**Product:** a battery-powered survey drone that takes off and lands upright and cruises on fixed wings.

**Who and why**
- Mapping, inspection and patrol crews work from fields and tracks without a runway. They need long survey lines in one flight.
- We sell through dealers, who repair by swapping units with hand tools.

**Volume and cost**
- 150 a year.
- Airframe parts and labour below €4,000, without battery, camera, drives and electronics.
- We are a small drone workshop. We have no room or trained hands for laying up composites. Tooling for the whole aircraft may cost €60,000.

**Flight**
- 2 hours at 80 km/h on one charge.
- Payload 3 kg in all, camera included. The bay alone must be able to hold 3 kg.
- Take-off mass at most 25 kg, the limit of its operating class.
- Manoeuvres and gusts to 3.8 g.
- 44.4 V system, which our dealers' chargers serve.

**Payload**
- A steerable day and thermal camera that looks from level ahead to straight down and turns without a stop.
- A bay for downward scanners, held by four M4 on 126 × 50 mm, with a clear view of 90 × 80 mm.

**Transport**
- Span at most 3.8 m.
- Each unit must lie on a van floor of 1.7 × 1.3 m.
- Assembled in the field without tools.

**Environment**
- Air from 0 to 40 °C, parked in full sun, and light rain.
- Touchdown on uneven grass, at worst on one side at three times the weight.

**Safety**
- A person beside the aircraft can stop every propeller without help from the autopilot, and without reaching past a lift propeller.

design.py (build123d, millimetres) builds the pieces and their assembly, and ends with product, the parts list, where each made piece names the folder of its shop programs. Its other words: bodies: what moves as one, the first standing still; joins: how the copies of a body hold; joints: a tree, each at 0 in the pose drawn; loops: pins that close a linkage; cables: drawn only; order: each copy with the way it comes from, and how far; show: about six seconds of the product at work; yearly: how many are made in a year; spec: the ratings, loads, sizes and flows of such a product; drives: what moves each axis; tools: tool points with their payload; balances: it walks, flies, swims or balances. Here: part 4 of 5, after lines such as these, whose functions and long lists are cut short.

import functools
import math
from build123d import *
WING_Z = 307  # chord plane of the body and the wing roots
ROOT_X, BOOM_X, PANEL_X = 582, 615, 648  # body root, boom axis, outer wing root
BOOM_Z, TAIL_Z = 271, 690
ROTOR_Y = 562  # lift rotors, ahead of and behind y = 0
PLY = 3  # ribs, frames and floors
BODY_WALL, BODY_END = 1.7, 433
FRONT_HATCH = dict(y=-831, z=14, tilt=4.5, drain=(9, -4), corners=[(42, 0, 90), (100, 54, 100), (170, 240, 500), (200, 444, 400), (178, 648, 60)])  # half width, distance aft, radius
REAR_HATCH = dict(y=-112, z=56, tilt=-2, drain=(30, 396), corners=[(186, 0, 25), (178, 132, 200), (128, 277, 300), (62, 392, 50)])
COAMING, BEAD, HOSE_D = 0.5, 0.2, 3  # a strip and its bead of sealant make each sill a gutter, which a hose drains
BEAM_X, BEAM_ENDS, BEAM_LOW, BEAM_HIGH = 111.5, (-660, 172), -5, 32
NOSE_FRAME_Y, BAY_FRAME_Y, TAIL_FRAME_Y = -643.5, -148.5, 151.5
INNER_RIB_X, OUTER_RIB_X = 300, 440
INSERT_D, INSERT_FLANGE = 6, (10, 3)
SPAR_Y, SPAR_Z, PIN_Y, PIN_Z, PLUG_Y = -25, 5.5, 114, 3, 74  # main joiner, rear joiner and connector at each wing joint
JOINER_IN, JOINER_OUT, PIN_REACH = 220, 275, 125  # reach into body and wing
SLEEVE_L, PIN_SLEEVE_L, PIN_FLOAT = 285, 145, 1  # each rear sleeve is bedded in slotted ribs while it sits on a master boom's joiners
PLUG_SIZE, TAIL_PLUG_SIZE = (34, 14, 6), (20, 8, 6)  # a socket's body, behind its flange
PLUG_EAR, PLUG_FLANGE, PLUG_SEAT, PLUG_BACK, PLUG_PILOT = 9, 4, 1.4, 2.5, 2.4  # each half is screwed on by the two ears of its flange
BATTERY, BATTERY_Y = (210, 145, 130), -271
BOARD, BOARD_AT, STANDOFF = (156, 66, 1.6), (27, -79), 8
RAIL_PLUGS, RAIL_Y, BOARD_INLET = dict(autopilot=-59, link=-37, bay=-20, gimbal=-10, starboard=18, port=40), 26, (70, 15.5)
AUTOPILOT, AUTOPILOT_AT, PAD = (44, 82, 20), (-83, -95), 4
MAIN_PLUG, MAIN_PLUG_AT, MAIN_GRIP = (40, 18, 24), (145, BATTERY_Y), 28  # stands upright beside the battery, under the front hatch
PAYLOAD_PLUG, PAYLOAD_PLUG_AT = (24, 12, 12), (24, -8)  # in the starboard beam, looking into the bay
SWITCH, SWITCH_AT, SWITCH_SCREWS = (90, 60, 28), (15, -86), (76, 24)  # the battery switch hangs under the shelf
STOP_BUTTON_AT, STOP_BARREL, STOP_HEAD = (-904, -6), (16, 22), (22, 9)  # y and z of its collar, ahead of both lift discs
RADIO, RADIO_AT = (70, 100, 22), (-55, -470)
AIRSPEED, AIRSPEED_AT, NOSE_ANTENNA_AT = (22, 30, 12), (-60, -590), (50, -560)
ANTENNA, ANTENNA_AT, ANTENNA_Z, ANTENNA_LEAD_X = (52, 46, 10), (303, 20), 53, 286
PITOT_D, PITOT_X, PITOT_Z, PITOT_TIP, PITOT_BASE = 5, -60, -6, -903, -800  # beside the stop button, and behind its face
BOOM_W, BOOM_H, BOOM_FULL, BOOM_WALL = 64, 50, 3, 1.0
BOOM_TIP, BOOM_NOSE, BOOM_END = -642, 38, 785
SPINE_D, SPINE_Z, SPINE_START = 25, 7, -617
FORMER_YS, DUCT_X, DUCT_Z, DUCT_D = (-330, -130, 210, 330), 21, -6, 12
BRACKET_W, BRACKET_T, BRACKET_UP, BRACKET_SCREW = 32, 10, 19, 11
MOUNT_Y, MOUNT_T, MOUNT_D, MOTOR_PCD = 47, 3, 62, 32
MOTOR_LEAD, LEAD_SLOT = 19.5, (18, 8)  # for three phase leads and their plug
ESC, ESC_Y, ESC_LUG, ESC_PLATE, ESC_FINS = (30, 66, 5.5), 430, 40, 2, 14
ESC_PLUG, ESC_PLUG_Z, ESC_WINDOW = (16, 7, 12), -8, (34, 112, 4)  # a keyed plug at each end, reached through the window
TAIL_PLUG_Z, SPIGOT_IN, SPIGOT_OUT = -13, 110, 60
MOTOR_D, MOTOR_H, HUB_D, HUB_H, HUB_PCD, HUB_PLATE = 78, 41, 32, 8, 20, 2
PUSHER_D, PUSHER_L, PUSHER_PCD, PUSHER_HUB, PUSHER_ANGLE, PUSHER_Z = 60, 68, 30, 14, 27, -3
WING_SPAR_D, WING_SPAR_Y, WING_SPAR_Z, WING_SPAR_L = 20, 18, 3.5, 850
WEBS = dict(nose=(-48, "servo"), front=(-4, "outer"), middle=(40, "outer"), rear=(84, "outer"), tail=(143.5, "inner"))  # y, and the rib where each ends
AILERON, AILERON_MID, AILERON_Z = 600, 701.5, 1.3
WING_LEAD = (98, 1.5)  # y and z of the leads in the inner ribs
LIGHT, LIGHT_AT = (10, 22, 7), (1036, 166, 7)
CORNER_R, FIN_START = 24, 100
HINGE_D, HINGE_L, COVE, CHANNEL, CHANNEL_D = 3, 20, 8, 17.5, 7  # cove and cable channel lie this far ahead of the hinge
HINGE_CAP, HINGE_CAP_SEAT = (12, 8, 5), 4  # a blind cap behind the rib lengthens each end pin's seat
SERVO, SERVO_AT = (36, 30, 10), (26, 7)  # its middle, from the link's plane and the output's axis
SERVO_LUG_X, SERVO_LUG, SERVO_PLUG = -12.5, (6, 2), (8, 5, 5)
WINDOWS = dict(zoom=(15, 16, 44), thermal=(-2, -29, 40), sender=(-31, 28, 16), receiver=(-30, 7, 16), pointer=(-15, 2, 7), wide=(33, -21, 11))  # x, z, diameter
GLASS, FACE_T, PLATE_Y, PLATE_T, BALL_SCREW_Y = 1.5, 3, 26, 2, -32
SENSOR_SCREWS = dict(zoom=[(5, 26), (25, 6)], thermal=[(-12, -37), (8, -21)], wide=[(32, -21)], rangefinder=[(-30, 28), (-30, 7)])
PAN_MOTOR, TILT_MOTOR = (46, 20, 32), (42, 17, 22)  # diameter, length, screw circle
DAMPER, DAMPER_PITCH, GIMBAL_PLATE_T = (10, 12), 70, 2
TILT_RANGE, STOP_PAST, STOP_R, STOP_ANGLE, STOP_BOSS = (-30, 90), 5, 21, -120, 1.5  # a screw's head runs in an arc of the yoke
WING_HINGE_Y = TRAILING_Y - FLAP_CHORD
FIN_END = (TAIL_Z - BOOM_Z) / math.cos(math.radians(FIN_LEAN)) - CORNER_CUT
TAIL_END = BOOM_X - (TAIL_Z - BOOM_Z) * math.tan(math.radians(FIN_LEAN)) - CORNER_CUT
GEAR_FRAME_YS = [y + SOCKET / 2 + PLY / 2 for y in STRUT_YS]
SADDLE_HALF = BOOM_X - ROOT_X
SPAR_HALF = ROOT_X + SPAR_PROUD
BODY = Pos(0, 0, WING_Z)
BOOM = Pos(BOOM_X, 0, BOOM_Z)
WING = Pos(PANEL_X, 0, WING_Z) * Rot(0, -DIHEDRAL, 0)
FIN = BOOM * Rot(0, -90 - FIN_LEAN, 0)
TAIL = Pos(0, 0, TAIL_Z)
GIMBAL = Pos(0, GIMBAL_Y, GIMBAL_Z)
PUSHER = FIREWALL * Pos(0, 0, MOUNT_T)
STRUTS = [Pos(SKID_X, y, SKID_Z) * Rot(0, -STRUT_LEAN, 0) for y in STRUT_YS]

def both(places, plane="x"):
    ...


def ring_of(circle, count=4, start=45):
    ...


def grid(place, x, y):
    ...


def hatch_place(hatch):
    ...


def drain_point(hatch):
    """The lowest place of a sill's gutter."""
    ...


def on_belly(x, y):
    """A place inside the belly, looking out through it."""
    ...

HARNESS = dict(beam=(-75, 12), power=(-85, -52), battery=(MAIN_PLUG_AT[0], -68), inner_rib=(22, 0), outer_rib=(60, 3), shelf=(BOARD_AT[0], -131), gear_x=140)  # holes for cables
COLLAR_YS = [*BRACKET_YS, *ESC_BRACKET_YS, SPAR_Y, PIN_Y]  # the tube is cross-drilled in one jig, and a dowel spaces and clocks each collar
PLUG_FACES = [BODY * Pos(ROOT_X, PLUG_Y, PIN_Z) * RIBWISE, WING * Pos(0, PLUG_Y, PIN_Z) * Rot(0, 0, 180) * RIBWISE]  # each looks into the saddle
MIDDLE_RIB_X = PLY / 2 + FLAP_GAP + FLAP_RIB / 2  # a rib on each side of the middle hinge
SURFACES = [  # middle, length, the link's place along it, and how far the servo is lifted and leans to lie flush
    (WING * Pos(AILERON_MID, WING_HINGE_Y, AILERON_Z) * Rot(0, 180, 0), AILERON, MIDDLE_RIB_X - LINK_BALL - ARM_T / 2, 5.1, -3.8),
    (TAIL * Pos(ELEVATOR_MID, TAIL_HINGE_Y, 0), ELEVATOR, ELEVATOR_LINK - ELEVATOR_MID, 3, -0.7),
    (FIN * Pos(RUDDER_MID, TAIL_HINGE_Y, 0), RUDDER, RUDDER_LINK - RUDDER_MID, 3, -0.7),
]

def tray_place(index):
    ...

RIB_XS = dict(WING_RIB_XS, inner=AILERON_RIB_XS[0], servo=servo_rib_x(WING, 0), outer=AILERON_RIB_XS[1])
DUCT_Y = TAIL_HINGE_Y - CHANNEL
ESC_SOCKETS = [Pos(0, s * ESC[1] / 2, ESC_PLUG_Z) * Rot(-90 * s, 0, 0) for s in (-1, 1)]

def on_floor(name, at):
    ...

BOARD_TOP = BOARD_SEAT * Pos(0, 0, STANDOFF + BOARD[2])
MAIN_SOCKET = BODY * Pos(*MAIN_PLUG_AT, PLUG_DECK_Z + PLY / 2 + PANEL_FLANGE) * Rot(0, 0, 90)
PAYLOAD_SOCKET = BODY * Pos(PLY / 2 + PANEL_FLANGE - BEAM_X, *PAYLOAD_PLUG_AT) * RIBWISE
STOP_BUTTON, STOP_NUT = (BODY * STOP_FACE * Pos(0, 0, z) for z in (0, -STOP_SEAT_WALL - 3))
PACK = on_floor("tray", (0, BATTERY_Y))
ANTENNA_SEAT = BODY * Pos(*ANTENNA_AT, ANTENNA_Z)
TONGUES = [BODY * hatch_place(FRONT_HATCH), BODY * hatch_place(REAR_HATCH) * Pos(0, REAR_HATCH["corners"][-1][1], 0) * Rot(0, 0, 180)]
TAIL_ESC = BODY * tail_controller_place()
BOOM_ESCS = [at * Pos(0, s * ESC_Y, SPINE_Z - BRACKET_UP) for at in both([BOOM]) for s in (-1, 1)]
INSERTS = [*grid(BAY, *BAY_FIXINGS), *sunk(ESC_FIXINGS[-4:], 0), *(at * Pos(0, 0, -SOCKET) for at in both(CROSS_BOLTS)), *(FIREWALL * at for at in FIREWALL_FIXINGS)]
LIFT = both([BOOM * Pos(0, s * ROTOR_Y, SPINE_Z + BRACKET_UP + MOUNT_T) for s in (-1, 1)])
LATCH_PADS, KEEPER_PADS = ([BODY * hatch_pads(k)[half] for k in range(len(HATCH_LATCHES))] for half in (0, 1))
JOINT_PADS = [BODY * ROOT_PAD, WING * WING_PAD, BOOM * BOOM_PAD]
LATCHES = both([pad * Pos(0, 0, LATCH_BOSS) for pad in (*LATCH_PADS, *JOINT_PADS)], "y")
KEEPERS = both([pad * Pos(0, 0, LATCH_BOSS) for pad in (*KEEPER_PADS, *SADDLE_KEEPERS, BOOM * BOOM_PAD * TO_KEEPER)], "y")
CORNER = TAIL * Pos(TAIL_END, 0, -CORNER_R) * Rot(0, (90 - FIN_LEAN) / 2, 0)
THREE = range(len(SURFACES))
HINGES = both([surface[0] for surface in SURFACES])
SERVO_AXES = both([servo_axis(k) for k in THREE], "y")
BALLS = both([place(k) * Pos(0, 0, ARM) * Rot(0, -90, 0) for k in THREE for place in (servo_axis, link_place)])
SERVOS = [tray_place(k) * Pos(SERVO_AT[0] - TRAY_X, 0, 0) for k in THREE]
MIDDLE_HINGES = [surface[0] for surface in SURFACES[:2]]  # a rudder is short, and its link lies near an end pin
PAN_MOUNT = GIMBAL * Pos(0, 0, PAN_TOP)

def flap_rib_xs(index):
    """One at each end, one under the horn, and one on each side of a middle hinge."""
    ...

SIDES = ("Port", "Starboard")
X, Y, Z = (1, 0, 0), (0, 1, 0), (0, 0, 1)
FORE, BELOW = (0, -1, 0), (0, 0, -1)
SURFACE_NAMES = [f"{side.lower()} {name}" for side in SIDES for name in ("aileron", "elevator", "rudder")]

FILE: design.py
SURFACE_RANGES = [(-20, 20), (-20, 25), (-25, 25)]
ROTOR_NAMES = [f"{side.lower()} {end} rotor" for side in SIDES for end in ("front", "rear")]
WEB_NAMES = [f"{name.capitalize()} web" for name in WEBS]
PROPELLERS = ["Clockwise propeller-1", "Anticlockwise propeller-1", "Anticlockwise propeller-2", "Clockwise propeller-2"]


def xyz(v):
    return [round(c, 4) for c in (v.position if isinstance(v, Location) else v)]


def way(place, direction=Z, side=0):
    """A direction in a frame, mirrored for the starboard side."""
    v = (place * Pos(*direction)).position - place.position
    return xyz((-v.X if side else v.X, v.Y, v.Z))


def nth(name, k=0, count=1):
    """The k-th set of count copies."""
    return [f"{name}-{k * count + i + 1}" for i in range(count)]


def one(*names):
    return [f"{name}-1" for name in names]


def made(material, finish, *names):
    return {name: {"folder": name.lower().replace(" ", "_"), "material": material, "finish": finish} for name in names}


def bought(name, grams, finish="black plastic", material="ABS", **more):
    return {"bought": name, "grams": grams, "finish": finish, "material": material, **more}


def standard(size, *names):
    return {name: {"bought": size} for name in names}


def carbon(size, grams):
    return bought(f"carbon fibre tube {size}", grams, "black plastic", "carbon fibre")


def tapped(d, places, start, end):
    return [{"male": False, "d": d, "pitch": {3: 0.5, 4: 0.7}[d], "from": xyz(at * Pos(0, 0, start)), "to": xyz(at * Pos(0, 0, end))} for at in places]


def handed(*names):
    return [f"{side} {name}" for name in names for side in SIDES]


LIFT_MOTOR = "brushless outrunner motor 78 x 41, 170 rpm/V, 44.4 V 2600 W, with its two ball bearings"
PUSHER_MOTOR = "brushless outrunner motor 60 x 68, 200 rpm/V, 44.4 V 2400 W, with its ball bearings"
WING_SERVO = "digital wing servo 36 x 30 x 10, 8 V, steel gearbox, magnetic encoder, 1.2 N m, 2 A stalled, with keyed plug"
PAN_UNIT = "hollow-shaft gimbal motor 46 x 20, 12 V, with bearings and magnetic encoder"
TILT_UNIT = "hollow-shaft gimbal motor 42 x 17, 12 V, with bearings and magnetic encoder"
DRAW_LATCH = "over-centre draw latch 60 x 14, 300 N, loop adjustable by 2 mm each way, with safety catch and keeper"
WING_CONNECTOR = "floating blind-mate connector pair with flanges and lead-in, two 6 mm power poles 60 A (130 A peak) and 12 poles 5 A"
TAIL_CONNECTOR = "floating blind-mate connector pair with flanges and lead-in, 6 poles 5 A"
MAIN_CONNECTOR = "anti-spark battery connector pair, 10 mm poles 180 A (350 A peak), flanged socket"
LIFT_CONTROLLER = "brushless speed controller 12S 80 A, potted, with heat sink and two keyed plugs"
TAIL_CONTROLLER = "brushless speed controller 12S 80 A, potted, with tall heat sink and two keyed plugs"
STOP_UNIT = "latching mushroom stop button M16, sealed, normally closed 60 V 1 A, with seal and nut"
BALL_LINK = "threaded pushrod 52 mm with two M2 ball links"
ANTENNA_UNIT = "GNSS antenna with receiver and compass 5 V"
BLACK_METAL, STEEL, NYLON = ("black paint", "aluminium"), ("stainless steel", "stainless steel 304"), ("black plastic", "PA6")

PIECES = {
    **made("ABS", "white paint", "Upper shell", "Lower shell", "Boom upper shell", "Boom lower shell", "Tailplane upper skin", "Tailplane lower skin", "Aileron skin", "Elevator skin", "Rudder skin",
           *handed("wing upper skin", "wing lower skin", "fin inner skin", "fin outer skin")),
    **made("ABS", "#e6e6ea paint", "Front hatch", "Rear hatch"),
    **made("ABS", "white paint", "Servo cover"), **made("ABS", "black plastic", "Front coaming", "Rear coaming", "Boom seam strip"),
    **made("ASA", "white paint", "Cowl", "Bay cover", "Tail corner", "Yoke", "Yoke cap", "Ball back", "Ball front", *handed("saddle")),
    **made("PA12", "white paint", "Button seat", *handed("wing tip", "fin root")),
    **made("ASA", "white plastic", "Surface rib", "Servo tray"), **made("PA12", "white plastic", "Latch pad", "Joint pad", "Hatch tongue", "Hinge cap", "Controller seat"),
    **made("ASA", "black paint", "Skid tee"), **made("PA12", "black paint", "Antenna base", "Horn"),
    **made("plywood", "plywood", "Front sill", "Rear sill", "Beam", "Nose frame", "Bay frame", "Tail frame", "Nose deck", "Nose floor", "Bay floor", "Shelf", "Battery tray", "Plug deck", "Tail floor",
           "Inner rib", "Outer rib", "Boom former", "Pin rib", "Inner aileron rib", "Servo rib", "Middle rib", "Outer aileron rib", "Aileron cove", "Tail rib", "Tail servo rib", "Rudder cove", "Elevator cove",
           "Body edge strip", "Wing edge strip", "Tailplane edge strip", "Fin edge strip"),
    **made("phenolic laminate", "black plastic", "Front gear frame", "Rear gear frame", "Wing root rib", "Sleeve rib", "Boom end former", "Hinge arm"),
    **made("phenolic laminate", "white paint", "Firewall"), **made("G10 laminate", "black plastic", "Body root rib"),
    **made("foam", "black rubber", "Front seal", "Rear seal", "Autopilot pad"), **made("foam", "white plastic", *WEB_NAMES),
    **made("aluminium 6061-T6", "aluminium", "Gear socket", "Main hard point", "Rear hard point", "Main joiner", "Rear joiner", "Gimbal plate", "Camera plate", "Tilt pivot"),
    **made("aluminium 6061-T6", "black anodised", "Boom bracket", "Motor plate", "Pusher plate", "Propeller plate"),
    **made("FR4", "green plastic", "Power board"),
    "Centre spar": carbon("28 x 25.15 x 1168, telescoping bore +0.05/0", 215), "Wing sleeve": carbon("28 x 25.15 x 285, telescoping bore +0.05/0", 53),
    "Rear sleeve": carbon("14 x 12.15 x 145, telescoping bore +0.05/0", 9), "Tail spigot": carbon("22.9 x 20 x 170, ground outside 0/-0.05", 26),
    "Boom tube": carbon("25 x 23 x 1402, telescoping bore +0.05/0, chamfered and cross-drilled", 163), "Wing spar": carbon("20 x 18 x 850", 79),
    "Fin spar": carbon("10 x 8 x 358", 16), "Tailplane spar": carbon("10 x 8 x 1058", 46), "Strut": carbon("16 x 13 x 343, cross-drilled", 36), "Skid": carbon("20 x 18 x 658", 60),
    "Aileron spar": carbon("7 x 5 x 598", 17), "Elevator spar": carbon("7 x 5 x 478", 14), "Rudder spar": carbon("7 x 5 x 258", 8),
    "Skid cap": bought("tube end cap 20", 4, "black rubber", "rubber EPDM"),
    "Latch": bought(DRAW_LATCH, 8, *STEEL), "Keeper": bought(DRAW_LATCH, 2, *STEEL),
    "Lift stator": bought(LIFT_MOTOR, 250, *BLACK_METAL, threads=tapped(4, ring_of(MOTOR_PCD), 0, 7)),
    "Lift rotor": bought(LIFT_MOTOR, 150, *BLACK_METAL, threads=tapped(3, ring_of(HUB_PCD), MOTOR_H, MOTOR_H - 7)),
    "Pusher stator": bought(PUSHER_MOTOR, 320, *BLACK_METAL, threads=tapped(4, ring_of(PUSHER_PCD), 0, 7)),
    "Pusher rotor": bought(PUSHER_MOTOR, 200, *BLACK_METAL, threads=[{"male": True, "d": 8, "pitch": 1.25, "from": [0, 0, PUSHER_L + PUSHER_HUB - 2], "to": [0, 0, PUSHER_L + PUSHER_HUB + 14]}]),
    "Clockwise propeller": bought("carbon propeller 24 x 7.2 inch, clockwise", 62, "#303032 plastic", "carbon fibre"),
    "Anticlockwise propeller": bought("carbon propeller 24 x 7.2 inch, anticlockwise", 62, "#303032 plastic", "carbon fibre"),
    "Pusher propeller": bought("carbon pusher propeller 18 x 13 inch", 58, "black plastic", "carbon fibre"),
    "Speed controller": bought(LIFT_CONTROLLER, 70, *BLACK_METAL), "Controller plug": bought(LIFT_CONTROLLER, 5, *NYLON),
    "Tail controller": bought(TAIL_CONTROLLER, 88, *BLACK_METAL), "Tail controller plug": bought(TAIL_CONTROLLER, 5, *NYLON),
    "Servo": bought(WING_SERVO, 24, *BLACK_METAL), "Servo arm": bought(WING_SERVO, 3, *BLACK_METAL), "Servo plug": bought(WING_SERVO, 0.5, *NYLON),
    "Pushrod": bought(BALL_LINK, 2, "black plastic", "steel"), "Link ball": bought(BALL_LINK, 0.4, *STEEL),
    "Wing socket": bought(WING_CONNECTOR, 10, *NYLON), "Wing plug": bought(WING_CONNECTOR, 11, *NYLON),
    "Tail socket": bought(TAIL_CONNECTOR, 3, *NYLON), "Tail plug": bought(TAIL_CONNECTOR, 3, *NYLON),
    "Main socket": bought(MAIN_CONNECTOR, 32, *NYLON), "Battery plug": bought(MAIN_CONNECTOR, 34, *NYLON),
    "Payload socket": bought("flanged panel socket, keyed, 12 poles 3 A", 7, *NYLON),
    "Battery switch": bought("solid-state battery switch and distributor 60 V 200 A (400 A peak), with enable input, precharge, current sensor and fused tap", 190, *BLACK_METAL,
                             threads=tapped(4, grid(Pos(), *SWITCH_SCREWS), 0, -7)),
    "Battery": bought("lithium battery pack 12S 44.4 V 45 Ah with protection board, fuse and thermistor", 8060, "dark grey plastic"),
    "Battery strap": bought("hook-and-loop battery strap 25 wide", 18, "black cloth", "fabric", flexible=True),
    "Autopilot": bought("autopilot 5 V with three inertial sensors and barometer", 85, "dark grey plastic"),
    "Data link": bought("radio data link 12 V 6 W with two Ethernet ports and built-in antenna", 140, *BLACK_METAL),
    "Airspeed sensor": bought("airspeed sensor 5 V", 12), "Pitot tube": bought("pitot tube 5 x 103 with foot", 8, "aluminium", "aluminium"),
    "Wing antenna": bought(ANTENNA_UNIT, 36), "Nose antenna": bought(ANTENNA_UNIT, 36),
    "Stop button": bought(STOP_UNIT, 14, "red plastic", threads=[{"male": True, "d": STOP_BARREL[0], "pitch": 1, "from": [0, 0, 0], "to": [0, 0, -12]}]),
    "Button nut": bought(STOP_UNIT, 1, *NYLON, threads=[{"male": False, "d": STOP_BARREL[0], "pitch": 1, "from": [0, 0, 0], "to": [0, 0, 3]}]),
    "Port light": bought("navigation light LED red 8 V 0.5 W", 2, "clear", "PC"), "Starboard light": bought("navigation light LED green 8 V 0.5 W", 2, "clear", "PC"),
    "Cable bush": bought("nylon cable bush 8 x 14 with flange", 0.3, *NYLON),
    "Board spacer": bought("hexagon spacer M3 x 8, male and female", 1.8, "brass", "brass",
                           threads=[*tapped(3, [Pos()], STANDOFF, STANDOFF - 6), {"male": True, "d": 3, "pitch": 0.5, "from": [0, 0, 0], "to": [0, 0, -10]}]),
    "Flanged insert": bought("flanged threaded insert M4 x 6", 2, "brass", "brass", threads=tapped(4, [Pos()], 0, -PLY - INSERT_FLANGE[1])),
    "Damper": bought("silicone vibration bobbin 10 x 12 with two M3 inserts", 2, "black rubber", "brass", threads=[*tapped(3, [Pos()], 0, 5), *tapped(3, [Pos()], DAMPER[1], DAMPER[1] - 5)]),
    "Slip ring": bought("capsule slip ring 12.4, 18 ways 2 A with two Ethernet pairs", 12),
    "Pan stator": bought(PAN_UNIT, 55, *BLACK_METAL, threads=tapped(3, ring_of(PAN_MOTOR[2]), 0, 6)), "Pan rotor": bought(PAN_UNIT, 45, *BLACK_METAL, threads=tapped(3, ring_of(PAN_MOTOR[2]), 0, 6)),
    "Tilt stator": bought(TILT_UNIT, 40, *BLACK_METAL, threads=tapped(3, ring_of(TILT_MOTOR[2]), 0, 6)), "Tilt rotor": bought(TILT_UNIT, 32, *BLACK_METAL, threads=tapped(3, ring_of(TILT_MOTOR[2]), 0, 6)),
    "Gimbal controller": bought("two-axis gimbal controller with motor drivers 12 V", 20), "Inertial sensor": bought("inertial sensor module 5 V", 2),
    "Video encoder": bought("three-channel video encoder with Ethernet, 12 V 3 W, with 12 V and 5 V 2 A camera outputs", 22, *BLACK_METAL),
    **{name: bought(what, grams, *BLACK_METAL, threads=tapped(3, [Pos(*at) for at in SENSOR_SCREWS[key]], 0, 6)) for name, key, what, grams in (
        ("Zoom camera", "zoom", "zoom camera block 12 V 3 W", 130), ("Thermal camera", "thermal", "thermal camera core 640 x 512 with lens 5 V 1 W", 95),
        ("Wide camera", "wide", "wide-angle camera module 5 V", 14), ("Rangefinder", "rangefinder", "laser rangefinder with pointer 5 V", 60))},
    **{name: bought(f"coated {material} window {WINDOWS[key][2]} x {GLASS}", grams, "#14161c plastic", material) for name, key, material, grams in (
        ("Zoom window", "zoom", "glass", 6), ("Thermal window", "thermal", "germanium", 10), ("Rangefinder window", "sender", "glass", 0.8), ("Pointer window", "pointer", "glass", 0.2), ("Wide window", "wide", "glass", 0.4))},
    # The stop screw meets the yoke 5 degrees past each end of the tilt range
    **standard("BEARING 6801", "Tilt bearing inner ring", "Tilt bearing outer ring"),
    **standard("TAPPING 2.2x9.5", "Latch screw", "Cover screw", "Plate screw", "Cap screw"),
    **standard("TAPPING 2.2x6.5", "Pivot screw", "Ball screw", "Servo screw"), **standard("TAPPING 2.9x9.5", "Stop screw", "Connector screw"),
    **standard("ISO7380 M3x6", "Damper screw, thread lock", "Pan stator screw, thread lock", "Sensor screw, thread lock", "Board screw, thread lock"),
    **standard("ISO7380 M3x8", "Pan rotor screw, nylon patch", "Tilt stator screw, nylon patch", "Tilt rotor screw, nylon patch"),
    **standard("ISO7380 M4x8", "Pusher screw, thread lock", "Mount screw, thread lock", "Motor screw, thread lock", "Firewall screw, thread lock", "Switch screw, thread lock",
               "Controller screw, nylon patch", "Bay screw, nylon patch"),
    **standard("ISO4762 M3x12", "Socket screw"), **standard("ISO4762 M4x30", "Cross bolt, nylon patch"), **standard("ISO7380 M4x10", "Cowl screw, nylon patch"),
    **standard("ISO4762 M2x12", "Link screw"), **standard("ISO4762 M3x16", "Propeller screw, thread lock"), **standard("ISO4762 M4x16", "Gear bolt"),
    **standard("ISO10511 M2", "Link nut"), **standard("ISO10511 M3", "Board nut", "Socket nut"), **standard("ISO10511 M4", "Gear nut"), **standard("ISO7040 M8", "Pusher nut"),
    **standard("ISO7089 M3", "Board washer", "Socket washer"), **standard("ISO7089 M4", "Gear washer"), **standard("ISO7089 M8", "Pusher washer"),
    **standard("ISO2338 3x20", "Hinge pin"), **standard("ISO2338 3x28", "Middle hinge pin"), **standard("ISO2338 3x30", "Collar dowel"), **standard("ISO2338 3x18", "Joiner dowel"),
}


def glue(pieces, *onto):
    return [[a, b, "glue"] for a in pieces for b in onto]


def put(pieces, direction=None, travel=30):
    return {"put": list(pieces), **({"from": list(direction), "travel": travel} if direction else {})}


def each(pieces, direction, travel=30):
    return [put([piece], direction, travel) for piece in pieces]


def group(name, *steps):
    return {"group": name, "steps": list(steps)}


def back(direction):
    return [-c for c in direction]


def flap_pieces(k):
    """Skins (linkage side first), ribs, spar, horn and middle pin of a control surface."""
    name, s, counts = ("Aileron", "Elevator", "Rudder")[k % 3], k // 3, [len(flap_rib_xs(i)) for i in THREE]
    inner_ribs = nth("Surface rib", s, sum(counts))[sum(counts[:k % 3]):][:counts[k % 3]]
    return nth(f"{name} skin", s, 2), inner_ribs, nth(f"{name} spar", s), nth("Horn", k), middle_hinge("Middle hinge pin", k)


def middle_hinge(name, k):
    return nth(name, k // 3, len(MIDDLE_HINGES))[k % 3:][:1]


def cove(k):
    return nth(("Aileron cove", "Elevator cove", "Rudder cove")[k % 3], k // 3)


def connector_screws(face, half):
    """face: the wing joints' four, then the tail's two. half: 0 for the socket, 1 for the plug."""
    return nth("Connector screw", 2 * face + half, 2)


def link_pieces(k, end):
    return [f"{name}-{2 * k + end + 1}" for name in ("Link ball", "Link screw", "Link nut")]


def wing_ribs(s):
    return [f"{name}-{s + 1}" for name in ("Pin rib", "Sleeve rib", "Inner aileron rib", "Servo rib", "Middle rib", "Outer aileron rib")]


def fin_ribs(s):
    first, *rest = nth("Tail rib", s, 4)
    return [first, rest[0], *nth("Tail servo rib", s), *rest[1:]]


def tailplane_ribs(s):
    first, *rest = [f"Tail rib-{9 + 3 * s + i}" for i in range(3)]
    return [first, *nth("Tail servo rib", 2 + s), *rest]


def hinge_ribs(k):
    """The ribs that carry a surface's two pins, and the one beside its servo."""
    s = k // 3
    inner, servo, outer = [wing_ribs(s)[i] for i in (2, 3, 5)] if k % 3 == 0 else tailplane_ribs(s)[:3] if k % 3 == 1 else fin_ribs(s)[1:4]
    return ((outer, inner) if k % 3 == 0 else (inner, outer)), servo


def skins(s, *names):
    return one(*(f"{SIDES[s]} {name}" for name in names))


FLOOR_COPIES = one("Nose floor", "Bay floor", "Shelf", "Battery tray")
FRAME_COPIES = one("Nose frame", "Front gear frame", "Bay frame", "Tail frame")
SHELLS, TAILPLANE_SKINS = one("Upper shell", "Lower shell"), one("Tailplane upper skin", "Tailplane lower skin")
SENSOR_COPIES = one("Zoom camera", "Thermal camera", "Wide camera", "Rangefinder")
PLATE_BUSHES, INSERT_COPIES = nth("Cable bush", 0, 3)[1:], nth("Flanged insert", 0, len(INSERTS))
BAY_INSERTS, SEAT_INSERTS, GEAR_INSERTS, FIREWALL_INSERTS = INSERT_COPIES[:4], INSERT_COPIES[4:8], INSERT_COPIES[8:12], INSERT_COPIES[12:]
PANE_COPIES = [*one("Zoom window", "Thermal window", "Pointer window", "Wide window"), *nth("Rangefinder window", 0, 2)]


def side_joins(s):
    pads, joint_pads, rear_sleeves, dowels = nth("Latch pad", s, 8), nth("Joint pad", s, 3), nth("Rear sleeve", s, 2), nth("Collar dowel", s, len(COLLAR_YS) + 1)
    beam, frame, inner, outer, root, spine = (f"{name}-{s + 1}" for name in ("Beam", "Rear gear frame", "Inner rib", "Outer rib", "Body root rib", "Boom tube"))
    boom, formers = [*nth("Boom upper shell", s), *nth("Boom lower shell", s)], [*nth("Boom former", s, 4), *nth("Boom end former", s)]
    wing, fin = skins(s, "wing upper skin", "wing lower skin"), skins(s, "fin inner skin", "fin outer skin")
    saddle, tip, light, fin_root = skins(s, "saddle", "wing tip", "light", "fin root")
    main, rear, wing_root = (f"{name}-{s + 1}" for name in ("Main hard point", "Rear hard point", "Wing root rib"))
    collars, webs = [*nth("Boom bracket", s, 8), main, rear], [f"{name}-{s + 1}" for name in WEB_NAMES]
    return [
        # The centre spar is bonded as far out as the frames hold the shells, and slides in the outer and root ribs
        *glue([*FLOOR_COPIES, *FRAME_COPIES, frame, "Centre spar-1"], beam), *glue([inner], "Centre spar-1"), *glue([inner, outer, root], SHELLS[0]),
        *glue([beam, frame, outer, root], SHELLS[1]), *glue([frame, *FRAME_COPIES[2:]], inner), *glue([outer, root], rear_sleeves[0]), *glue(nth("Body edge strip", s), inner, outer, *SHELLS),
        *glue([*pads[:4], joint_pads[0]], SHELLS[0]), *glue(pads[4:6], "Front hatch-1"), *glue(pads[6:], "Rear hatch-1"),
        *glue(joint_pads[:1], root), *glue(joint_pads[1:2], wing[0], wing_root), *glue(joint_pads[2:], boom[1], formers[-1]),
        *([tee, leg, "glue"] for tee, leg in zip(nth("Skid tee", s, 2), nth("Strut", s, 2))), *glue(GEAR_INSERTS[2 * s:][:1], "Front gear frame-1"), *glue(GEAR_INSERTS[2 * s + 1:][:1], frame),
        *glue([*nth("Skid tee", s, 2), *nth("Skid cap", s, 2)], *nth("Skid", s)),
        # A boom's tube is bonded in the end former, at the tail's joint, and slides in the other formers
        *glue(boom[:1], boom[1]), *glue(formers, *boom), *glue(formers[-1:], spine), *glue(nth("Boom seam strip", s, 2), *formers[:-1], *boom), *glue(collars, spine),
        *([pin, collar, "glue"] for pin, collar in zip(dowels, [*collars, main])), *glue([*nth("Main joiner", s), saddle], main), *glue([*nth("Rear joiner", s), *nth("Joiner dowel", s), saddle], rear),
        *glue(wing[:1], wing[1]), *glue([wing_root, *wing_ribs(s), *webs, *nth("Wing edge strip", s), *nth("Aileron cove", s), tip], *wing),
        *glue(wing_ribs(s), *nth("Wing edge strip", s)), *glue(webs, *wing_ribs(s)[:2]),
        # Each long carbon tube is bonded at one place and slides in its other ribs, for the skins grow with the heat and it does not
        *glue(wing_ribs(s)[1:2], *nth("Wing spar", s)), *glue([wing_root], *nth("Wing sleeve", s)), *glue([wing_root, wing_ribs(s)[0]], rear_sleeves[1]), *glue([light], tip),
        *glue(fin[:1], fin[1]), *glue([*fin_ribs(s), *nth("Rudder cove", s), *nth("Fin edge strip", s)], *fin), *glue(fin_ribs(s), *nth("Fin edge strip", s)),
        *glue([fin_ribs(s)[0], fin_root], *nth("Fin spar", s)), *glue([*nth("Tail spigot", s), fin_ribs(s)[0]], fin_root), *glue([fin_ribs(s)[-1], tailplane_ribs(s)[-1]], *nth("Tail corner", s)),
        *glue([*tailplane_ribs(s), *nth("Elevator cove", s)], *TAILPLANE_SKINS), *glue(tailplane_ribs(s), "Tailplane edge strip-1"), *glue(tailplane_ribs(s)[:1], "Tailplane spar-1"),
    ]


def surface_joins(k):
    (flap, inner_ribs, spar, horn, middle_pin), (carriers, servo_rib) = flap_pieces(k), hinge_ribs(k)
    beside = [rib for rib, x in zip(inner_ribs, flap_rib_xs(k % 3)) if abs(x) == MIDDLE_RIB_X]
    return [*glue(inner_ribs, *flap, *spar), *glue([flap[1], *horn], flap[0]), *glue(nth("Servo tray", k), servo_rib), *glue(middle_pin, *beside), *glue([*middle_hinge("Hinge arm", k), *carriers], *cove(k)),
            *(join for pin, cap, rib in zip(nth("Hinge pin", k, 2), nth("Hinge cap", k, 2), carriers) for join in (*glue([pin, cap], rib), *glue([pin], cap)))]


# Glue is sealant on the coamings and the stop button, and gap-filling toughened acrylic elsewhere. Nylon is abraded and primed.
JOINS = [
    *glue([*FRAME_COPIES[1:], "Firewall-1"], *SHELLS), *glue([FRAME_COPIES[0], *one("Controller seat")], SHELLS[1]), *glue(one("Button seat"), *SHELLS), *glue(one("Stop button"), "Button seat-1"), *glue(one("Lower shell", "Nose deck", "Antenna base"), SHELLS[0]),
    *glue(one("Nose frame", "Pitot tube"), "Nose deck-1"), *glue(one("Tail frame", "Firewall"), "Tail floor-1"), *glue(one("Beam", "Front gear frame", "Bay frame"), "Plug deck-1"),
    *glue([*FRAME_COPIES[:3], "Front seal-1"], "Front sill-1"), *glue([*FRAME_COPIES[2:], *nth("Rear gear frame", 0, 2), "Rear seal-1"], "Rear sill-1"),
    *glue(one("Front sill", "Upper shell"), "Front coaming-1"), *glue(one("Rear sill", "Upper shell"), "Rear coaming-1"), *glue(nth("Hatch tongue", 0), "Front hatch-1"), *glue(nth("Hatch tongue", 1), "Rear hatch-1"),
    *glue(BAY_INSERTS, "Bay floor-1"), *glue(SEAT_INSERTS, "Controller seat-1"), *glue(FIREWALL_INSERTS, "Firewall-1"),
    *glue(one("Autopilot pad"), "Shelf-1"), *glue(one("Autopilot"), "Autopilot pad-1"), *glue(one("Data link", "Airspeed sensor", "Nose antenna"), "Nose floor-1"),
    *glue(one("Wing antenna"), "Antenna base-1"), *glue(one("Inertial sensor", "Video encoder"), "Camera plate-1"), *glue(one("Gimbal controller"), "Yoke-1"),
    *([strap, held, "tie"] for strap in nth("Battery strap", 0, 2) for held in one("Battery", "Battery tray")), *glue([TAILPLANE_SKINS[0], "Tailplane edge strip-1"], TAILPLANE_SKINS[1]),
    *glue(one("Tailplane edge strip"), TAILPLANE_SKINS[0]), *side_joins(0), *side_joins(1), *(join for k in range(6) for join in surface_joins(k)),
    *glue(PANE_COPIES, "Ball front-1"), *glue(one("Slip ring"), "Gimbal plate-1"), *glue(one("Tilt bearing outer ring"), "Ball back-1"),
    *glue(nth("Cable bush", 0), "Tilt pivot-1"), *glue(PLATE_BUSHES, "Camera plate-1"),
]


def by_path(pieces, *moves):
    """Each move is a direction and a distance, from the place outward."""
    return {"put": list(pieces), "path": [xyz(Vector(direction) * distance) for direction, distance in moves]}


def hang_surface(k):
    """Builds a control surface, and hangs it between its ribs."""
    (flap, inner_ribs, spar, horn, middle_pin), (place, length, *_), s, name = flap_pieces(k), SURFACES[k % 3], k // 3, SURFACE_NAMES[k]
    out, along, pins = way(place, Z, s), way(place, X, s), nth("Hinge pin", k, 2)
    first = sum(x < 0 for x in flap_rib_xs(k % 3))
    frame = [put(spar), put(inner_ribs[:first], back(along), length / 2), *each([*middle_pin, *middle_hinge("Hinge arm", k)], along), put(inner_ribs[first:], along, length / 2)]
    return [group(name, *frame, put(flap[1:], back(out)), put(flap[:1], out), put(horn, out)), put([f"@{name}"], Y, 80),
            put(pins[:1], back(along), HINGE_L - HINGE_CAP_SEAT + 1), put(pins[1:], along, HINGE_L - HINGE_CAP_SEAT + 1), put(nth("Servo tray", k), out)]


def cap_pins(k):
    out, along = (way(SURFACES[k % 3][0], direction, k // 3) for direction in (Z, X))
    return [by_path([cap], (end, HINGE_CAP_SEAT + 1), (out, 30)) for cap, end in zip(nth("Hinge cap", k, 2), (back(along), along))]


def fit_servo(k):
    s = k // 3
    out, along = way(tray_place(k % 3), Z, s), way(tray_place(k % 3), X, s)
    link_balls, screws, nuts = zip(link_pieces(k, 0), link_pieces(k, 1))
    return [put([*nth("Servo", k), *nth("Servo arm", k), *nth("Servo plug", k)], out), put(nth("Servo screw", k, 2), out, 14), put(nth("Servo cover", k), out), put(nth("Cover screw", k, 2), out, 12),
            put([*nth("Pushrod", k), *link_balls], out), put(screws, back(along), 14), put(nuts, along, 8)]


def fit_connector(copy, face, half, out):
    return [put([copy], out), put(connector_screws(face, half), out, 14)]


def build_wing(s):
    out, up, name = way(WING, X, s), way(WING, Z, s), f"{SIDES[s].lower()} wing"
    upper, lower, tip, light = skins(s, "wing upper skin", "wing lower skin", "wing tip", "light")
    return group(
        name, put(nth("Wing spar", s)), *each(wing_ribs(s)[:-1], out, WING_SPAR_L), put(nth("Wing root rib", s), back(out)),
        put([f"{web}-{s + 1}" for web in WEB_NAMES], up, 60), put(wing_ribs(s)[-1:], out), put(nth("Wing edge strip", s), FORE),
        put([*nth("Wing sleeve", s), nth("Rear sleeve", s, 2)[1]], back(out), SLEEVE_L + 10), *fit_connector(nth("Wing socket", s, 2)[1], 2 * s + 1, 0, back(out)),
        put(nth("Aileron cove", s), up), *hang_surface(3 * s), *cap_pins(3 * s),
        group(f"{name} top", put([upper]), put(nth("Joint pad", s, 3)[1:2], back(up))), put([f"@{name} top"], up, 60), put([lower], back(up), 60),
        put([tip], out), put([light], up), *fit_servo(3 * s))


def build_fin(s):
    up, inward, name = way(FIN, X, s), way(FIN, Z, s), f"{SIDES[s].lower()} fin"
    inner, outer, root = skins(s, "fin inner skin", "fin outer skin", "fin root")
    return group(
        name, put(nth("Fin spar", s)), *each(fin_ribs(s), up, FIN_END), put(nth("Fin edge strip", s), FORE), put(nth("Rudder cove", s), inward), *hang_surface(3 * s + 2), *cap_pins(3 * s + 2),
        put([inner], inward), put([outer], back(inward)), put([root], back(up), 60), *fit_connector(*nth("Tail plug", s), 4 + s, 1, FORE), put(nth("Tail spigot", s), FORE, 70), *fit_servo(3 * s + 2))


def build_tail():
    halves = [step for s in (0, 1) for step in (*each(tailplane_ribs(s), way(TAIL, X, s), TAIL_END + 20), put(nth("Elevator cove", s), Z), *hang_surface(3 * s + 1))]
    fins = [step for s in (0, 1) for step in (put(nth("Tail corner", s), way(TAIL, X, s)), build_fin(s), put([f"@{SIDES[s].lower()} fin"], back(way(FIN, X, s))))]
    return group("tail", put(one("Tailplane spar")), *halves, *cap_pins(1), *cap_pins(4), put(one("Tailplane edge strip"), FORE),
                 put(TAILPLANE_SKINS[:1], Z), put(TAILPLANE_SKINS[1:], BELOW), *fit_servo(1), *fit_servo(4), *fins)


def lift_drive(k):
    name = ROTOR_NAMES[k]
    return [group(name, put(nth("Motor plate", k)), put([*nth("Lift stator", k), *nth("Lift rotor", k)], Z), put(nth("Motor screw, thread lock", k, 4), BELOW, 10)),
            put([f"@{name}"], Z), put(nth("Mount screw, thread lock", k, 4), Z, 10)]


def fit_controller(copy, plugs, k, place):
    """Through its window, from below."""
    down = way(place, BELOW)
    return [put([copy], down, 40), put(nth("Controller screw, nylon patch", k, 4), down, 20), *(by_path([plug], (way(place * at), 8), (down, 30)) for plug, at in zip(plugs, ESC_SOCKETS))]


def build_boom(s):
    name, inward, outward = f"{SIDES[s].lower()} boom", back(way(BODY, X, s)), way(BODY, X, s)
    plugs, dowels, strips = nth("Wing plug", s, 2), nth("Collar dowel", s, len(COLLAR_YS) + 1), nth("Boom seam strip", s, 2)
    threaded = dict(zip([*nth("Boom bracket", s, 8), *nth("Main hard point", s), *nth("Rear hard point", s), *nth("Boom former", s, 4), *nth("Boom end former", s)], [*COLLAR_YS, *FORMER_YS, BOOM_END]))
    return group(
        name, put(nth("Boom tube", s)),
        *(put([copy], FORE if y < 0 else Y, 20 + (y - SPINE_START if y < 0 else BOOM_END - y)) for copy, y in sorted(threaded.items(), key=lambda item: abs(item[1]))),
        put(dowels[:-1], outward, 35), put(strips[:1], inward), put(strips[1:], outward), *fit_connector(*nth("Tail socket", s), 4 + s, 0, Y), put(nth("Boom upper shell", s), Z, 70),
        group(f"{name} bottom", put(nth("Boom lower shell", s)), put(nth("Joint pad", s, 3)[2:], Z)), put([f"@{name} bottom"], BELOW, 50),
        put([*nth("Main joiner", s), *nth("Rear joiner", s)], outward, JOINER_IN + BOOM_W), put([dowels[-1], *nth("Joiner dowel", s)], FORE, 35),
        group(f"{name} saddle", put(skins(s, "saddle")), *fit_connector(plugs[0], 2 * s, 1, inward), *fit_connector(plugs[1], 2 * s + 1, 1, way(WING, X, s))), put([f"@{name} saddle"], Z, 60),
        *(step for k in (2 * s, 2 * s + 1) for step in (*fit_controller(*nth("Speed controller", k), nth("Controller plug", k, 2), k, BOOM_ESCS[k]), *lift_drive(k))))


def chassis_side(s):
    out = way(BODY, X, s)
    return [put(nth("Rear gear frame", s), out), *each([*nth("Inner rib", s), *nth("Outer rib", s), *nth("Body root rib", s)], out, INNER_RIB_X),
            put(nth("Rear sleeve", s, 2)[:1], out, PIN_SLEEVE_L + 10), *fit_connector(nth("Wing socket", s, 2)[0], 2 * s, 0, out), put(nth("Body edge strip", s), FORE, 80)]


def fit_socket(copy, k, place):
    out = way(place)
    return [put([copy], out), put(nth("Socket screw", k, 2), out, 14), put(nth("Socket washer", k, 2), back(out), 12), put(nth("Socket nut", k, 2), back(out), 12)]


def build_skid(s):
    name, down, caps = f"{SIDES[s].lower()} skid", way(STRUTS[0], BELOW, s), nth("Skid cap", s, 2)
    return [group(name, put(nth("Skid", s)), *(put([tee], end, 170) for tee, end in zip(nth("Skid tee", s, 2), (FORE, Y))), put(caps[:1], FORE), put(caps[1:], Y), put(nth("Strut", s, 2), back(down), 40)),
            put([f"@{name}"], down, 140), by_path(nth("Cross bolt, nylon patch", s, 2), (FORE, 32), (Z, 100))]

def shut_latch(k):
    out = way(LATCHES[k])
    screws = nth("Latch screw", k, 4)
    return [put([*nth("Latch", k), *nth("Keeper", k)], out, 15), put(screws[:2], out, 12), put(screws[2:], way(KEEPERS[k]), 12)]


def pads_under(name, places, numbers):
    return [put([f"{name}-{k + 1}"], back(way(both(places, "y")[k])), 8) for n in numbers for k in (n, n + len(places))]


def shut_hatch(k, name, hatch, pads):
    """Its tongue is hooked under the sill, and it swings down onto its seal."""
    lid, (aft, up, angle) = f"{name.lower()} lid", HATCH_SWING[k]
    return [group(lid, put(one(f"{name} hatch")), *pads_under("Latch pad", [*LATCH_PADS, *KEEPER_PADS], pads), put(nth("Hatch tongue", k), way(TONGUES[k], Y))),
            {**put([f"@{lid}"], way(hatch_place(hatch)), 120), "turn": {"at": xyz(TONGUES[k] * Pos(0, aft, up)), "axis": way(TONGUES[k], X), "angle": angle}}]


PORT, STARBOARD = X, back(X)
HATCH_SWING = [(8, 22, 13), (8, 22, 13)]  # the line that each hatch rolls about, from its tongue, and how far
ORDER = [
    put(one("Lower shell")), {"put": one("Pitot tube"), "path": [[0, 64, 0], [0, 0, 60]]},
    put(one("Controller seat"), Z), put(SEAT_INSERTS, way(TAIL_ESC), 10),
    group("chassis",
          put(one("Beam")), put(FLOOR_COPIES, STARBOARD), put(["Beam-2"], STARBOARD), put(FRAME_COPIES, Z, 160), put(one("Plug deck"), PORT, 80), put(one("Centre spar"), PORT, 2 * SPAR_HALF),
          *chassis_side(0), *chassis_side(1), put(one("Nose deck"), Z), put(one("Tail floor"), Y), put(one("Firewall"), Y),
          put(BAY_INSERTS, BELOW, 10), put(GEAR_INSERTS, Y, 10), put(FIREWALL_INSERTS, FORE, 10),
          put(nth("Gear socket", 0, 8), FORE), by_path(nth("Gear bolt", 0, 16), (FORE, 36), (Z, 160)), put(nth("Gear washer", 0, 16), Y, 12), put(nth("Gear nut", 0, 16), Y, 12),
          *fit_socket("Main socket-1", 0, MAIN_SOCKET), *fit_socket("Payload socket-1", 1, PAYLOAD_SOCKET),
          put(nth("Board spacer", 0, 5), Z), put(nth("Board washer", 0, 5), BELOW, 10), put(nth("Board nut", 0, 5), BELOW, 10),
          put(one("Battery switch"), BELOW, 100), put(nth("Switch screw, thread lock", 0, 4), Z, 10), put(one("Power board"), Z), put(nth("Board screw, thread lock", 0, 5), Z, 8),
          put(one("Autopilot pad", "Data link", "Airspeed sensor", "Nose antenna"), Z), put(one("Autopilot"), Z)),
    put(["@chassis"], Z, 250), *build_skid(0), *build_skid(1),
    put(one("Front sill", "Rear sill"), Z, 120), put(one("Front seal", "Rear seal", "Front coaming", "Rear coaming"), Z, 120),
    group("body top", put(one("Upper shell")), *pads_under("Latch pad", [*LATCH_PADS, *KEEPER_PADS], range(4)), *pads_under("Joint pad", JOINT_PADS, [0]), put(one("Antenna base"), Z), put(one("Wing antenna"), Z)),
    put(["@body top"], Z, 200),
    group("stop", put(one("Button seat")), put(one("Stop button"), FORE), put(one("Button nut"), Y)), put(["@stop"], FORE),
    *fit_controller("Tail controller-1", nth("Tail controller plug", 0, 2), 4, TAIL_ESC),
    group("pusher drive", put(one("Pusher plate")), put(one("Pusher stator", "Pusher rotor"), Y), put(nth("Pusher screw, thread lock", 0, 4), FORE, 10)), put(["@pusher drive"], Y),
    put(nth("Firewall screw, thread lock", 0, 4), Y, 10), put(one("Cowl"), Y, 110), put(nth("Cowl screw, nylon patch", 0, 2), Y, 40),
    group("gimbal",
          put(one("Yoke")), put(one("Gimbal controller"), BELOW, 20), put(one("Pan rotor", "Pan stator"), Z), put(nth("Pan rotor screw, nylon patch", 0, 4), BELOW, 10),
          group("gimbal mount", put(one("Gimbal plate")), put(nth("Damper", 0, 4), Z), put(nth("Damper screw, thread lock", 0, 4), BELOW, 8)), put(["@gimbal mount"], Z),
          put(nth("Pan stator screw, thread lock", 0, 4), Z, 8), put(one("Slip ring"), Z),
          group("camera ball",
                put(one("Ball back")), put(one("Tilt bearing outer ring", "Tilt bearing inner ring"), STARBOARD, 10), put(one("Tilt rotor", "Tilt stator"), PORT), put(nth("Tilt rotor screw, nylon patch", 0, 4), STARBOARD, 10),
                group("cameras", put(one("Camera plate")), put(SENSOR_COPIES, FORE), put([*nth("Sensor screw, thread lock", 0, 7), *one("Inertial sensor", "Video encoder"), *PLATE_BUSHES], Y, 16)),
                put(["@cameras"], FORE, 70), put(nth("Plate screw", 0, 3), FORE, 80), group("ball face", put(one("Ball front")), put(PANE_COPIES, FORE, 10)), put(["@ball face"], FORE),
                put(["Ball screw-1"], PORT, 8), put(["Ball screw-2"], STARBOARD, 8)),
          put(["@camera ball"], BELOW, 150), put(one("Tilt pivot"), STARBOARD, 15), put([*nth("Pivot screw", 0, 2), *one("Cable bush", "Stop screw")], STARBOARD, 16), put(nth("Tilt stator screw, nylon patch", 0, 4), PORT, 10),
          *(step for k, out in enumerate((PORT, STARBOARD)) for step in (put(nth("Yoke cap", k), out), put(nth("Cap screw", k, 2), out, 14)))),
    put(["@gimbal"], BELOW, 120), put(nth("Damper screw, thread lock", 1, 4), Z, 8),
    *(step for s in (0, 1) for step in (build_boom(s), put([f"@{SIDES[s].lower()} boom"], way(BODY, X, s), JOINER_IN + 10), build_wing(s), put([f"@{SIDES[s].lower()} wing"], way(WING, X, s), JOINER_OUT + 10))),
    build_tail(), put(["@tail"], Y, SPIGOT_IN + 10),
    put(PROPELLERS, Z), put(nth("Propeller plate", 0, 4), Z), put(nth("Propeller screw, thread lock", 0, 16), Z, 18), *each(one("Pusher propeller", "Pusher washer", "Pusher nut"), Y),
    put(one("Bay cover"), Z, 240), put(nth("Bay screw, nylon patch", 0, 4), Z, 220),
    put(one("Battery"), Z, 220), {"put": nth("Battery strap", 0, 2), "in_place": "threaded"}, put(one("Battery plug"), Z, 140),
    *shut_hatch(0, "Front", FRONT_HATCH, (4, 5)), *shut_hatch(1, "Rear", REAR_HATCH, (6, 7)),
    *(step for k in range(len(LATCHES)) for step in shut_latch(k)),
]


def hinge(name, on, moves, place, direction, span=None, side=0):
    return {"name": name, "type": "hinge", "on": on, "moves": moves, "at": xyz(place), "axis": way(place, direction) if not side else back(way(place, direction)), **({"range": list(span)} if span else {})}


def drive(joint, by, rated, peak, speed):
    return {"joint": joint, "by": by, "rated": rated, "peak": peak, "speed": speed}


BODIES = {
    "airframe": [],
    **{name: [*nth("Lift rotor", k), PROPELLERS[k], *nth("Propeller plate", k), *nth("Propeller screw, thread lock", k, 4)] for k, name in enumerate(ROTOR_NAMES)},
    "pusher": one("Pusher rotor", "Pusher propeller", "Pusher washer", "Pusher nut"),
    **{name: [*sum(flap_pieces(k), []), *link_pieces(k, 1)] for k, name in enumerate(SURFACE_NAMES)},
    **{f"{name} servo": [*nth("Servo arm", k), *link_pieces(k, 0)] for k, name in enumerate(SURFACE_NAMES)},
    **{f"{name} pushrod": nth("Pushrod", k) for k, name in enumerate(SURFACE_NAMES)},
    "yoke": [*one("Yoke", "Pan rotor", "Gimbal controller", "Tilt stator", "Tilt pivot", "Tilt bearing inner ring", "Cable bush"), *nth("Yoke cap", 0, 2), *nth("Cap screw", 0, 4),
             *nth("Pan rotor screw, nylon patch", 0, 4), *nth("Tilt stator screw, nylon patch", 0, 4), *nth("Pivot screw", 0, 2)],
    "camera ball": [*one("Ball back", "Ball front", "Camera plate", "Inertial sensor", "Video encoder", "Tilt rotor", "Tilt bearing outer ring", "Stop screw"), *SENSOR_COPIES, *PANE_COPIES,
                    *PLATE_BUSHES, *nth("Ball screw", 0, 2), *nth("Plate screw", 0, 3), *nth("Sensor screw, thread lock", 0, 7), *nth("Tilt rotor screw, nylon patch", 0, 4)],
}
JOINTS = [
    *(hinge(name, "airframe", name, LIFT[k], Z) for k, name in enumerate(ROTOR_NAMES)), hinge("pusher", "airframe", "pusher", PUSHER, Z),
    *(joint for k, name in enumerate(SURFACE_NAMES) for joint in (
        hinge(name, "airframe", name, HINGES[k], X, SURFACE_RANGES[k % 3]),
        hinge(f"{name} pushrod", name, f"{name} pushrod", BALLS[2 * k + 1], Z),  # ball links that swing in one plane
        hinge(f"{name} servo", "airframe", f"{name} servo", SERVO_AXES[k], X))),
    hinge("pan", "airframe", "yoke", PAN_MOUNT, Z), hinge("tilt", "yoke", "camera ball", GIMBAL, X, TILT_RANGE),
]


CABLE_BEND = 3.5  # radius, in diameters
BATTERY_LEAD, SIDE_LEAD, FEED, PHASE = 9, 6.5, 5, 4.5  # silicone wire of 25, 10, 6 and 5 mm2
POLES = ("red rubber", "black rubber")


def cable(d, *points, frame=BODY, body="airframe", finish="black rubber", side=0):
    """Straight runs between points in a frame, or places, with an arc at each corner; mirrored for the starboard side."""
    at = [(p if isinstance(p, Location) else frame * Pos(*p)).position for p in points]
    at = [Vector(-p.X if side else p.X, p.Y, p.Z) for p in at]
    bodies = body if isinstance(body, list) else [body] * len(at)
    runs = [b - a for a, b in zip(at, at[1:])]
    turns = [math.radians(u.get_angle(v)) for u, v in zip(runs, runs[1:])]
    cuts = [0, *(d * max(CABLE_BEND * math.tan(turn / 2), 0.5) for turn in turns), 0]
    room = [min(1, (run.length - 0.5) / (a + b + 1e-9)) for run, a, b in zip(runs, cuts, cuts[1:])]
    through = [(bodies[0], at[0], runs[0])]
    for k, turn in enumerate(turns, 1):
        u, v, cut = runs[k - 1].normalized(), runs[k].normalized(), cuts[k] * min(room[k - 1:k + 1])
        middle = [(bodies[k], at[k] + (v - u).normalized() * cut * math.tan(turn / 4), u + v)] if turn > 0.6 else []
        through += [(bodies[k], at[k] - u * cut, u), *middle, (bodies[k], at[k] + v * cut, v)]
    through.append((bodies[-1], at[-1], runs[-1]))
    return {"d": d, "finish": finish, "through": [[b, xyz(p), xyz(heading.normalized())] for b, p, heading in through]}


def rising(place, z):
    """A plug that looks up, and the point over it at a height in the body."""
    return [place, (place.position.X, place.position.Y, z)]


def rail(name, z):
    return rising(BOARD_TOP * Pos(RAIL_PLUGS[name], RAIL_Y, 10), z)


def autopilot_port(x, y, z):
    return rising(on_floor("shelf", AUTOPILOT_AT) * Pos(x, y, PAD + AUTOPILOT[2]), z)


def switch_port(s, y, z):
    return (SWITCH_AT[0] + (-1 if s else 1) * SWITCH[0] / 2, y, z)


def controller_port(place, end, x, out=0):
    """At the plug on one end of a speed controller."""
    return place * Pos(x, end * (ESC[1] / 2 + ESC_PLUG[2] + out), ESC_PLUG_Z)


def servo_lead(k):
    """The last points of a lead, through the rib to its servo's plug."""
    return [SERVOS[k] * Pos(SERVO[0] / 2 + SERVO_PLUG[2] + out, 0, 0) for out in (20, 0)]


def root_cables(s):
    """Four leads to the socket at a wing root: the motors' pair passes under the centre spar, and the servos' supply and signals over it."""
    sided = lambda points: [(-x if s else x, y, z) for x, y, z in points]
    end = lambda y, z: [(x, middle + y, height + z) for x, middle, height in ((INNER_RIB_X, *HARNESS["inner_rib"]), (OUTER_RIB_X, *HARNESS["outer_rib"]), (540, PLUG_Y, PIN_Z), (ROOT_X - PLUG_SIZE[2], PLUG_Y, PIN_Z))]
    over = lambda y: sided([(BEAM_X - 12, y - 83.5, 18.5), (150, y - 83.5, 18.5), (205, y - 48, 26), (250, y - 12, 25), *end(y, 3.7)])
    return [
        *(cable(SIDE_LEAD, switch_port(s, y - 79, -40), *sided([(150, y - 79, -40), (240, y - 22, -20), *end(y, -3.4)]), finish=colour) for y, colour in zip((-4.5, 4.5), POLES)),
        cable(FEED, *rail(SIDES[s].lower(), 36 if s else 19), *([(-40, -79, 36)] if s else []), *over(4.5)),
        cable(4, *(autopilot_port(-2, 7, 19) if s else (*autopilot_port(14, 7, 26), (70, -88, 26))), *over(-4.5)[s:]),
    ]


def boom_cables(s):
    boom, back_x, plug_z = dict(frame=BOOM, side=s), 2 * PLUG_FLANGE + PLUG_BACK - SADDLE_HALF, WING_Z + PIN_Z - BOOM_Z

    def feed(d, w, y, x, z, pole, finish="black rubber"):
        """Over the boom's tube and along its duct to the speed controller at one end."""
        esc = BOOM_ESCS[w > 0]
        return cable(d, (back_x, PLUG_Y + w * y, plug_z - 2), (18.5, PLUG_Y + w * y, plug_z - 2), (DUCT_X + x, PLUG_Y + w * y, DUCT_Z + z), (DUCT_X + x, w * (FORMER_YS[-1] + 7), DUCT_Z + z),
                     controller_port(esc, -w, pole, 9), controller_port(esc, -w, pole), finish=finish, **boom)

    def phase(w, k):
        esc, y = BOOM_ESCS[w > 0], w * (ROTOR_Y - 5 * k)
        return cable(PHASE, controller_port(esc, w, 5 * k), controller_port(esc, w, 5 * k, 35), (MOTOR_LEAD, y, 5 * k - 11), (MOTOR_LEAD, y, SPINE_Z + BRACKET_UP + MOUNT_T), **boom)

    return [
        *(lead for w in (-1, 1) for lead in (feed(FEED, w, 14, 2.6, 1.4, 5.4, POLES[0]), feed(FEED, w, 8.5, -1.6, -2.4, -1), feed(2, w, 4, -3.8, 1.4, -6), *(phase(w, k) for k in (-1, 0, 1)))),
        cable(4, (back_x, PLUG_Y, plug_z + 3.5), PLUG_FACES[1] * Pos(0, 3.5, 2 * PLUG_FLANGE + PLUG_BACK), **boom),
        cable(4, (back_x, PLUG_Y, plug_z - 3), (-16, PLUG_Y, 27), (-DUCT_X, PLUG_Y + 6, DUCT_Z), (-DUCT_X, 690, DUCT_Z), (0, 760, TAIL_PLUG_Z), (0, BOOM_END - TAIL_PLUG_SIZE[2], TAIL_PLUG_Z), **boom),
    ]


def surface_cables(s):
    """To the servos, each with a wave of slack that lets it be lifted out and unplugged, and to the light."""
    boom, wing, channel = dict(frame=BOOM, side=s), dict(frame=WING, side=s), WING_HINGE_Y - CHANNEL
    wing_way = lambda y: [(PLUG_SIZE[2], PLUG_Y + y, PIN_Z), (30, PLUG_Y + y, PIN_Z), *((x, WING_LEAD[0] + y, WING_LEAD[1]) for x in (110, RIB_XS["inner"] + 15 - 3 * y))]
    fin_way = lambda k: [(3 * k - 1.5, BOOM_END + 2 * PLUG_FLANGE + PLUG_BACK, TAIL_PLUG_Z), (3 * k - 1.5, 850, -11), (3 * k - 3.5, 888, 6), (-7, 945 + 5 * k, 42),
                         *(FIN * Pos(x, DUCT_Y - 1.4 + 2.8 * k, 0) for x in (FIN_START - 20, 260))]
    return [
        cable(2.5, *wing_way(-1.5), *((x, y, 0) for x, y in ((500, 91), (530, 125), (560, 91), (590, 125))), *servo_lead(0), **wing),
        cable(2, *wing_way(1.5), *((x, channel, AILERON_Z) for x in (480, 1014)), (1031, 146, -0.6), (LIGHT_AT[0] - 2, LIGHT_AT[1] - 7, -0.6), (LIGHT_AT[0] - 2, LIGHT_AT[1] - 7, LIGHT_AT[2]), **wing),
        cable(2.5, *fin_way(0), FIN * Pos(260, DUCT_Y - 27, 0), *servo_lead(2), **boom),
        cable(2.5, *fin_way(1)[:-1], FIN * Pos(FIN_END - 8, DUCT_Y + 1.4, 0), *(CORNER * Rot(0, a, 0) * Pos(0, DUCT_Y, CORNER_R + 1) for a in (24, 0, -24)),
              *(TAIL * Pos(x, DUCT_Y - y, 0) for x, y in ((TAIL_END - 8, 0), (430, 0), (400, 40), (370, 5), (340, 40))), *servo_lead(1), **boom),
    ]


def power_cables():
    def battery_pair(k, colour):
        y, low, across_y = MAIN_PLUG_AT[1] + 10 - 20 * k, HARNESS["battery"][1] + 5 - 10 * k, -107 + 10 * k
        return [cable(BATTERY_LEAD, *rising(MAIN_SOCKET * Pos(10 - 20 * k, 0, MAIN_GRIP), 86), *rising(PACK * Pos(80, 10 - 20 * k, BATTERY[2]), 86)[::-1], finish=colour),
                cable(BATTERY_LEAD, *rising(MAIN_SOCKET * Pos(10 - 20 * k, 0, -MAIN_PLUG[2]), low), (MAIN_PLUG_AT[0], across_y, low), (80, across_y, -38), switch_port(0, across_y, -38), finish=colour)]

    def to_tail(x, z, pole):
        """Outside the starboard beam, to the front plug of the pusher's speed controller."""
        return [(x, GEAR_FRAME_YS[1], z), (x - 8, 182, z + 4), (-60, 186 - pole, z - 28), controller_port(TAIL_ESC, -1, pole, 34 + pole), controller_port(TAIL_ESC, -1, pole)]

    phase = lambda k: [controller_port(TAIL_ESC, 1, 5 * k), controller_port(TAIL_ESC, 1, 5 * k, 14), (5 * k + 4, 370, -25 - 4 * k), *(PUSHER * Pos(MOTOR_LEAD, 5 * k, z) for z in (-32, 0))]
    fore, slot = SWITCH_AT[1] - SWITCH[1] / 2, HARNESS["shelf"][1] - 2
    return [
        *(lead for k, colour in enumerate(POLES) for lead in battery_pair(k, colour)),
        *(cable(FEED, switch_port(1, -64, z), (-138, -64, z), *to_tail(-138, z, pole), finish=colour) for z, pole, colour in zip((-37, -44), (-0.6, 5.2), POLES)),
        cable(2.5, *autopilot_port(-12, 35, 15), (-126, -60, 15), (-132, -50, -30), *to_tail(-138, -30, -5.5)),
        *(cable(PHASE, *phase(k)) for k in (-1, 0, 1)),
        cable(FEED, (50, fore, -40), (50, slot, -40), (50, slot, 34), *rising(BOARD_TOP * Pos(*BOARD_INLET, 10), 34)[::-1]),
        cable(3, (-20, fore, -40), (-20, slot, -40), (-20, slot, 16), *autopilot_port(16, -16, 16)[::-1]),
        cable(3, *rail("autopilot", 17), *autopilot_port(16, 36, 17)[::-1]),
    ]


def body_cables():
    def forward(k):
        """The k-th lead's way through the bay frame, and outside the starboard beam past the battery."""
        z = 3.6 * k
        return [(-72, BAY_FRAME_Y + 6, 17 + z), (-86, -170, 23 + z), (-134, -204, 24 + z), (-135, -300, 1 + z), (-135, -376, 1 + z)]

    def outside(x, z):
        """From the nose, aft through the side of the bay frame."""
        return [(-146, -380, z), (-146, -320, z), (x, -180, -20), (x, -125, -20)]

    def to_gimbal(x):
        return [(x, -560, 12), (x, NOSE_FRAME_Y + 10, 28), *rising(PAN_MOUNT * Pos(x, 0, GIMBAL_PLATE_T + 2), 28)[::-1]]

    def to_link(x, end=1):
        return [(x, RADIO_AT[1] + end * (RADIO[1] / 2 + out), -16) for out in (17, 0)]

    def to_bay(y, z):
        """From the beam's slot, over the centre spar, to the back of the payload socket."""
        return [(-134 - y, -70 - y, 16), (-134 - y, -40, 24), (-134 - y, -8, 24), *(PAYLOAD_SOCKET * Pos(y, z, -PAYLOAD_PLUG[2] - out) for out in (14 + y, 0))]

    def hose(hatch):
        top = drain_point(hatch)
        out = on_belly(top.X, top.Y)
        return cable(HOSE_D, tuple(top), (top.X, top.Y, (top.Z + out.position.Z) / 2 - 5), BODY * out * Pos(0, 0, -4), BODY * out * Pos(0, 0, BODY_WALL), finish="clear")

    return [
        cable(3, *(STOP_BUTTON * Pos(0, 0, -STOP_BARREL[1] - out) for out in (0, 32)), (-50, -790, -4), (-50, -665, -6), (-50, -625, -8), (-100, -560, 2), (-100, -450, 2), *outside(-170, 14), (-150, -104, -40), switch_port(1, -104, -40)),
        cable(3, *rail("link", 20), (-25, -105, 19), (-55, -128, 30), *forward(4), (-50, -390, 12), *to_link(-35)),
        cable(3, *rail("gimbal", 20), (5, -105, 19), (-30, -125, 34), *forward(5), (-20, -390, 22), (5, -450, 16), *to_gimbal(5)),
        cable(3, *rail("bay", 28), (-50, -70, 28), (-95, -70, 18), *to_bay(2, 3)), cable(2.5, *autopilot_port(-12, 30, 16), *to_bay(-4, 3)),
        cable(3, *autopilot_port(-6, -30, 20), *forward(1), (-75, -384, 4), *to_link(-55)),
        cable(3, *autopilot_port(8, -30, 27), *forward(3), (-60, -410, 12), (0, -470, 10), *to_gimbal(0)),
        cable(4, *to_link(-30, -1)[::-1], *to_gimbal(-5)),
        cable(4, *to_link(-78)[::-1], (-100, -394, 0), *outside(-164, 7), (-164, -40, -22), *(PAYLOAD_SOCKET * Pos(6, -2, -PAYLOAD_PLUG[2] - out) for out in (40, 0))),
        cable(2, *autopilot_port(-12, -30, 16), *forward(0), (-96, -440, 0), (-70, -540, 0), (AIRSPEED_AT[0], -560, -22), (AIRSPEED_AT[0], AIRSPEED_AT[1] + AIRSPEED[1] / 2, -22)),
        cable(2, *autopilot_port(1, -30, 24), *forward(2), (-40, -400, 5), (30, -440, -4), (NOSE_ANTENNA_AT[0], -510, -23), (NOSE_ANTENNA_AT[0], NOSE_ANTENNA_AT[1] + ANTENNA[1] / 2, -23)),
        cable(2, *autopilot_port(16, 30, 43), (130, -45, 41), (240, 8, 36), *rising(ANTENNA_SEAT * Pos(ANTENNA_LEAD_X - ANTENNA_AT[0], 0, 0), 28)[::-1]),
        cable(4, (PITOT_X, PITOT_BASE, PITOT_Z), (PITOT_X, PITOT_BASE + 13, PITOT_Z), (-68, -720, -4), (-60, NOSE_FRAME_Y, -12), (AIRSPEED_AT[0], -625, -22), (AIRSPEED_AT[0], AIRSPEED_AT[1] - AIRSPEED[1] / 2, -22), finish="clear"),
        hose(FRONT_HATCH), hose(REAR_HATCH),
    ]
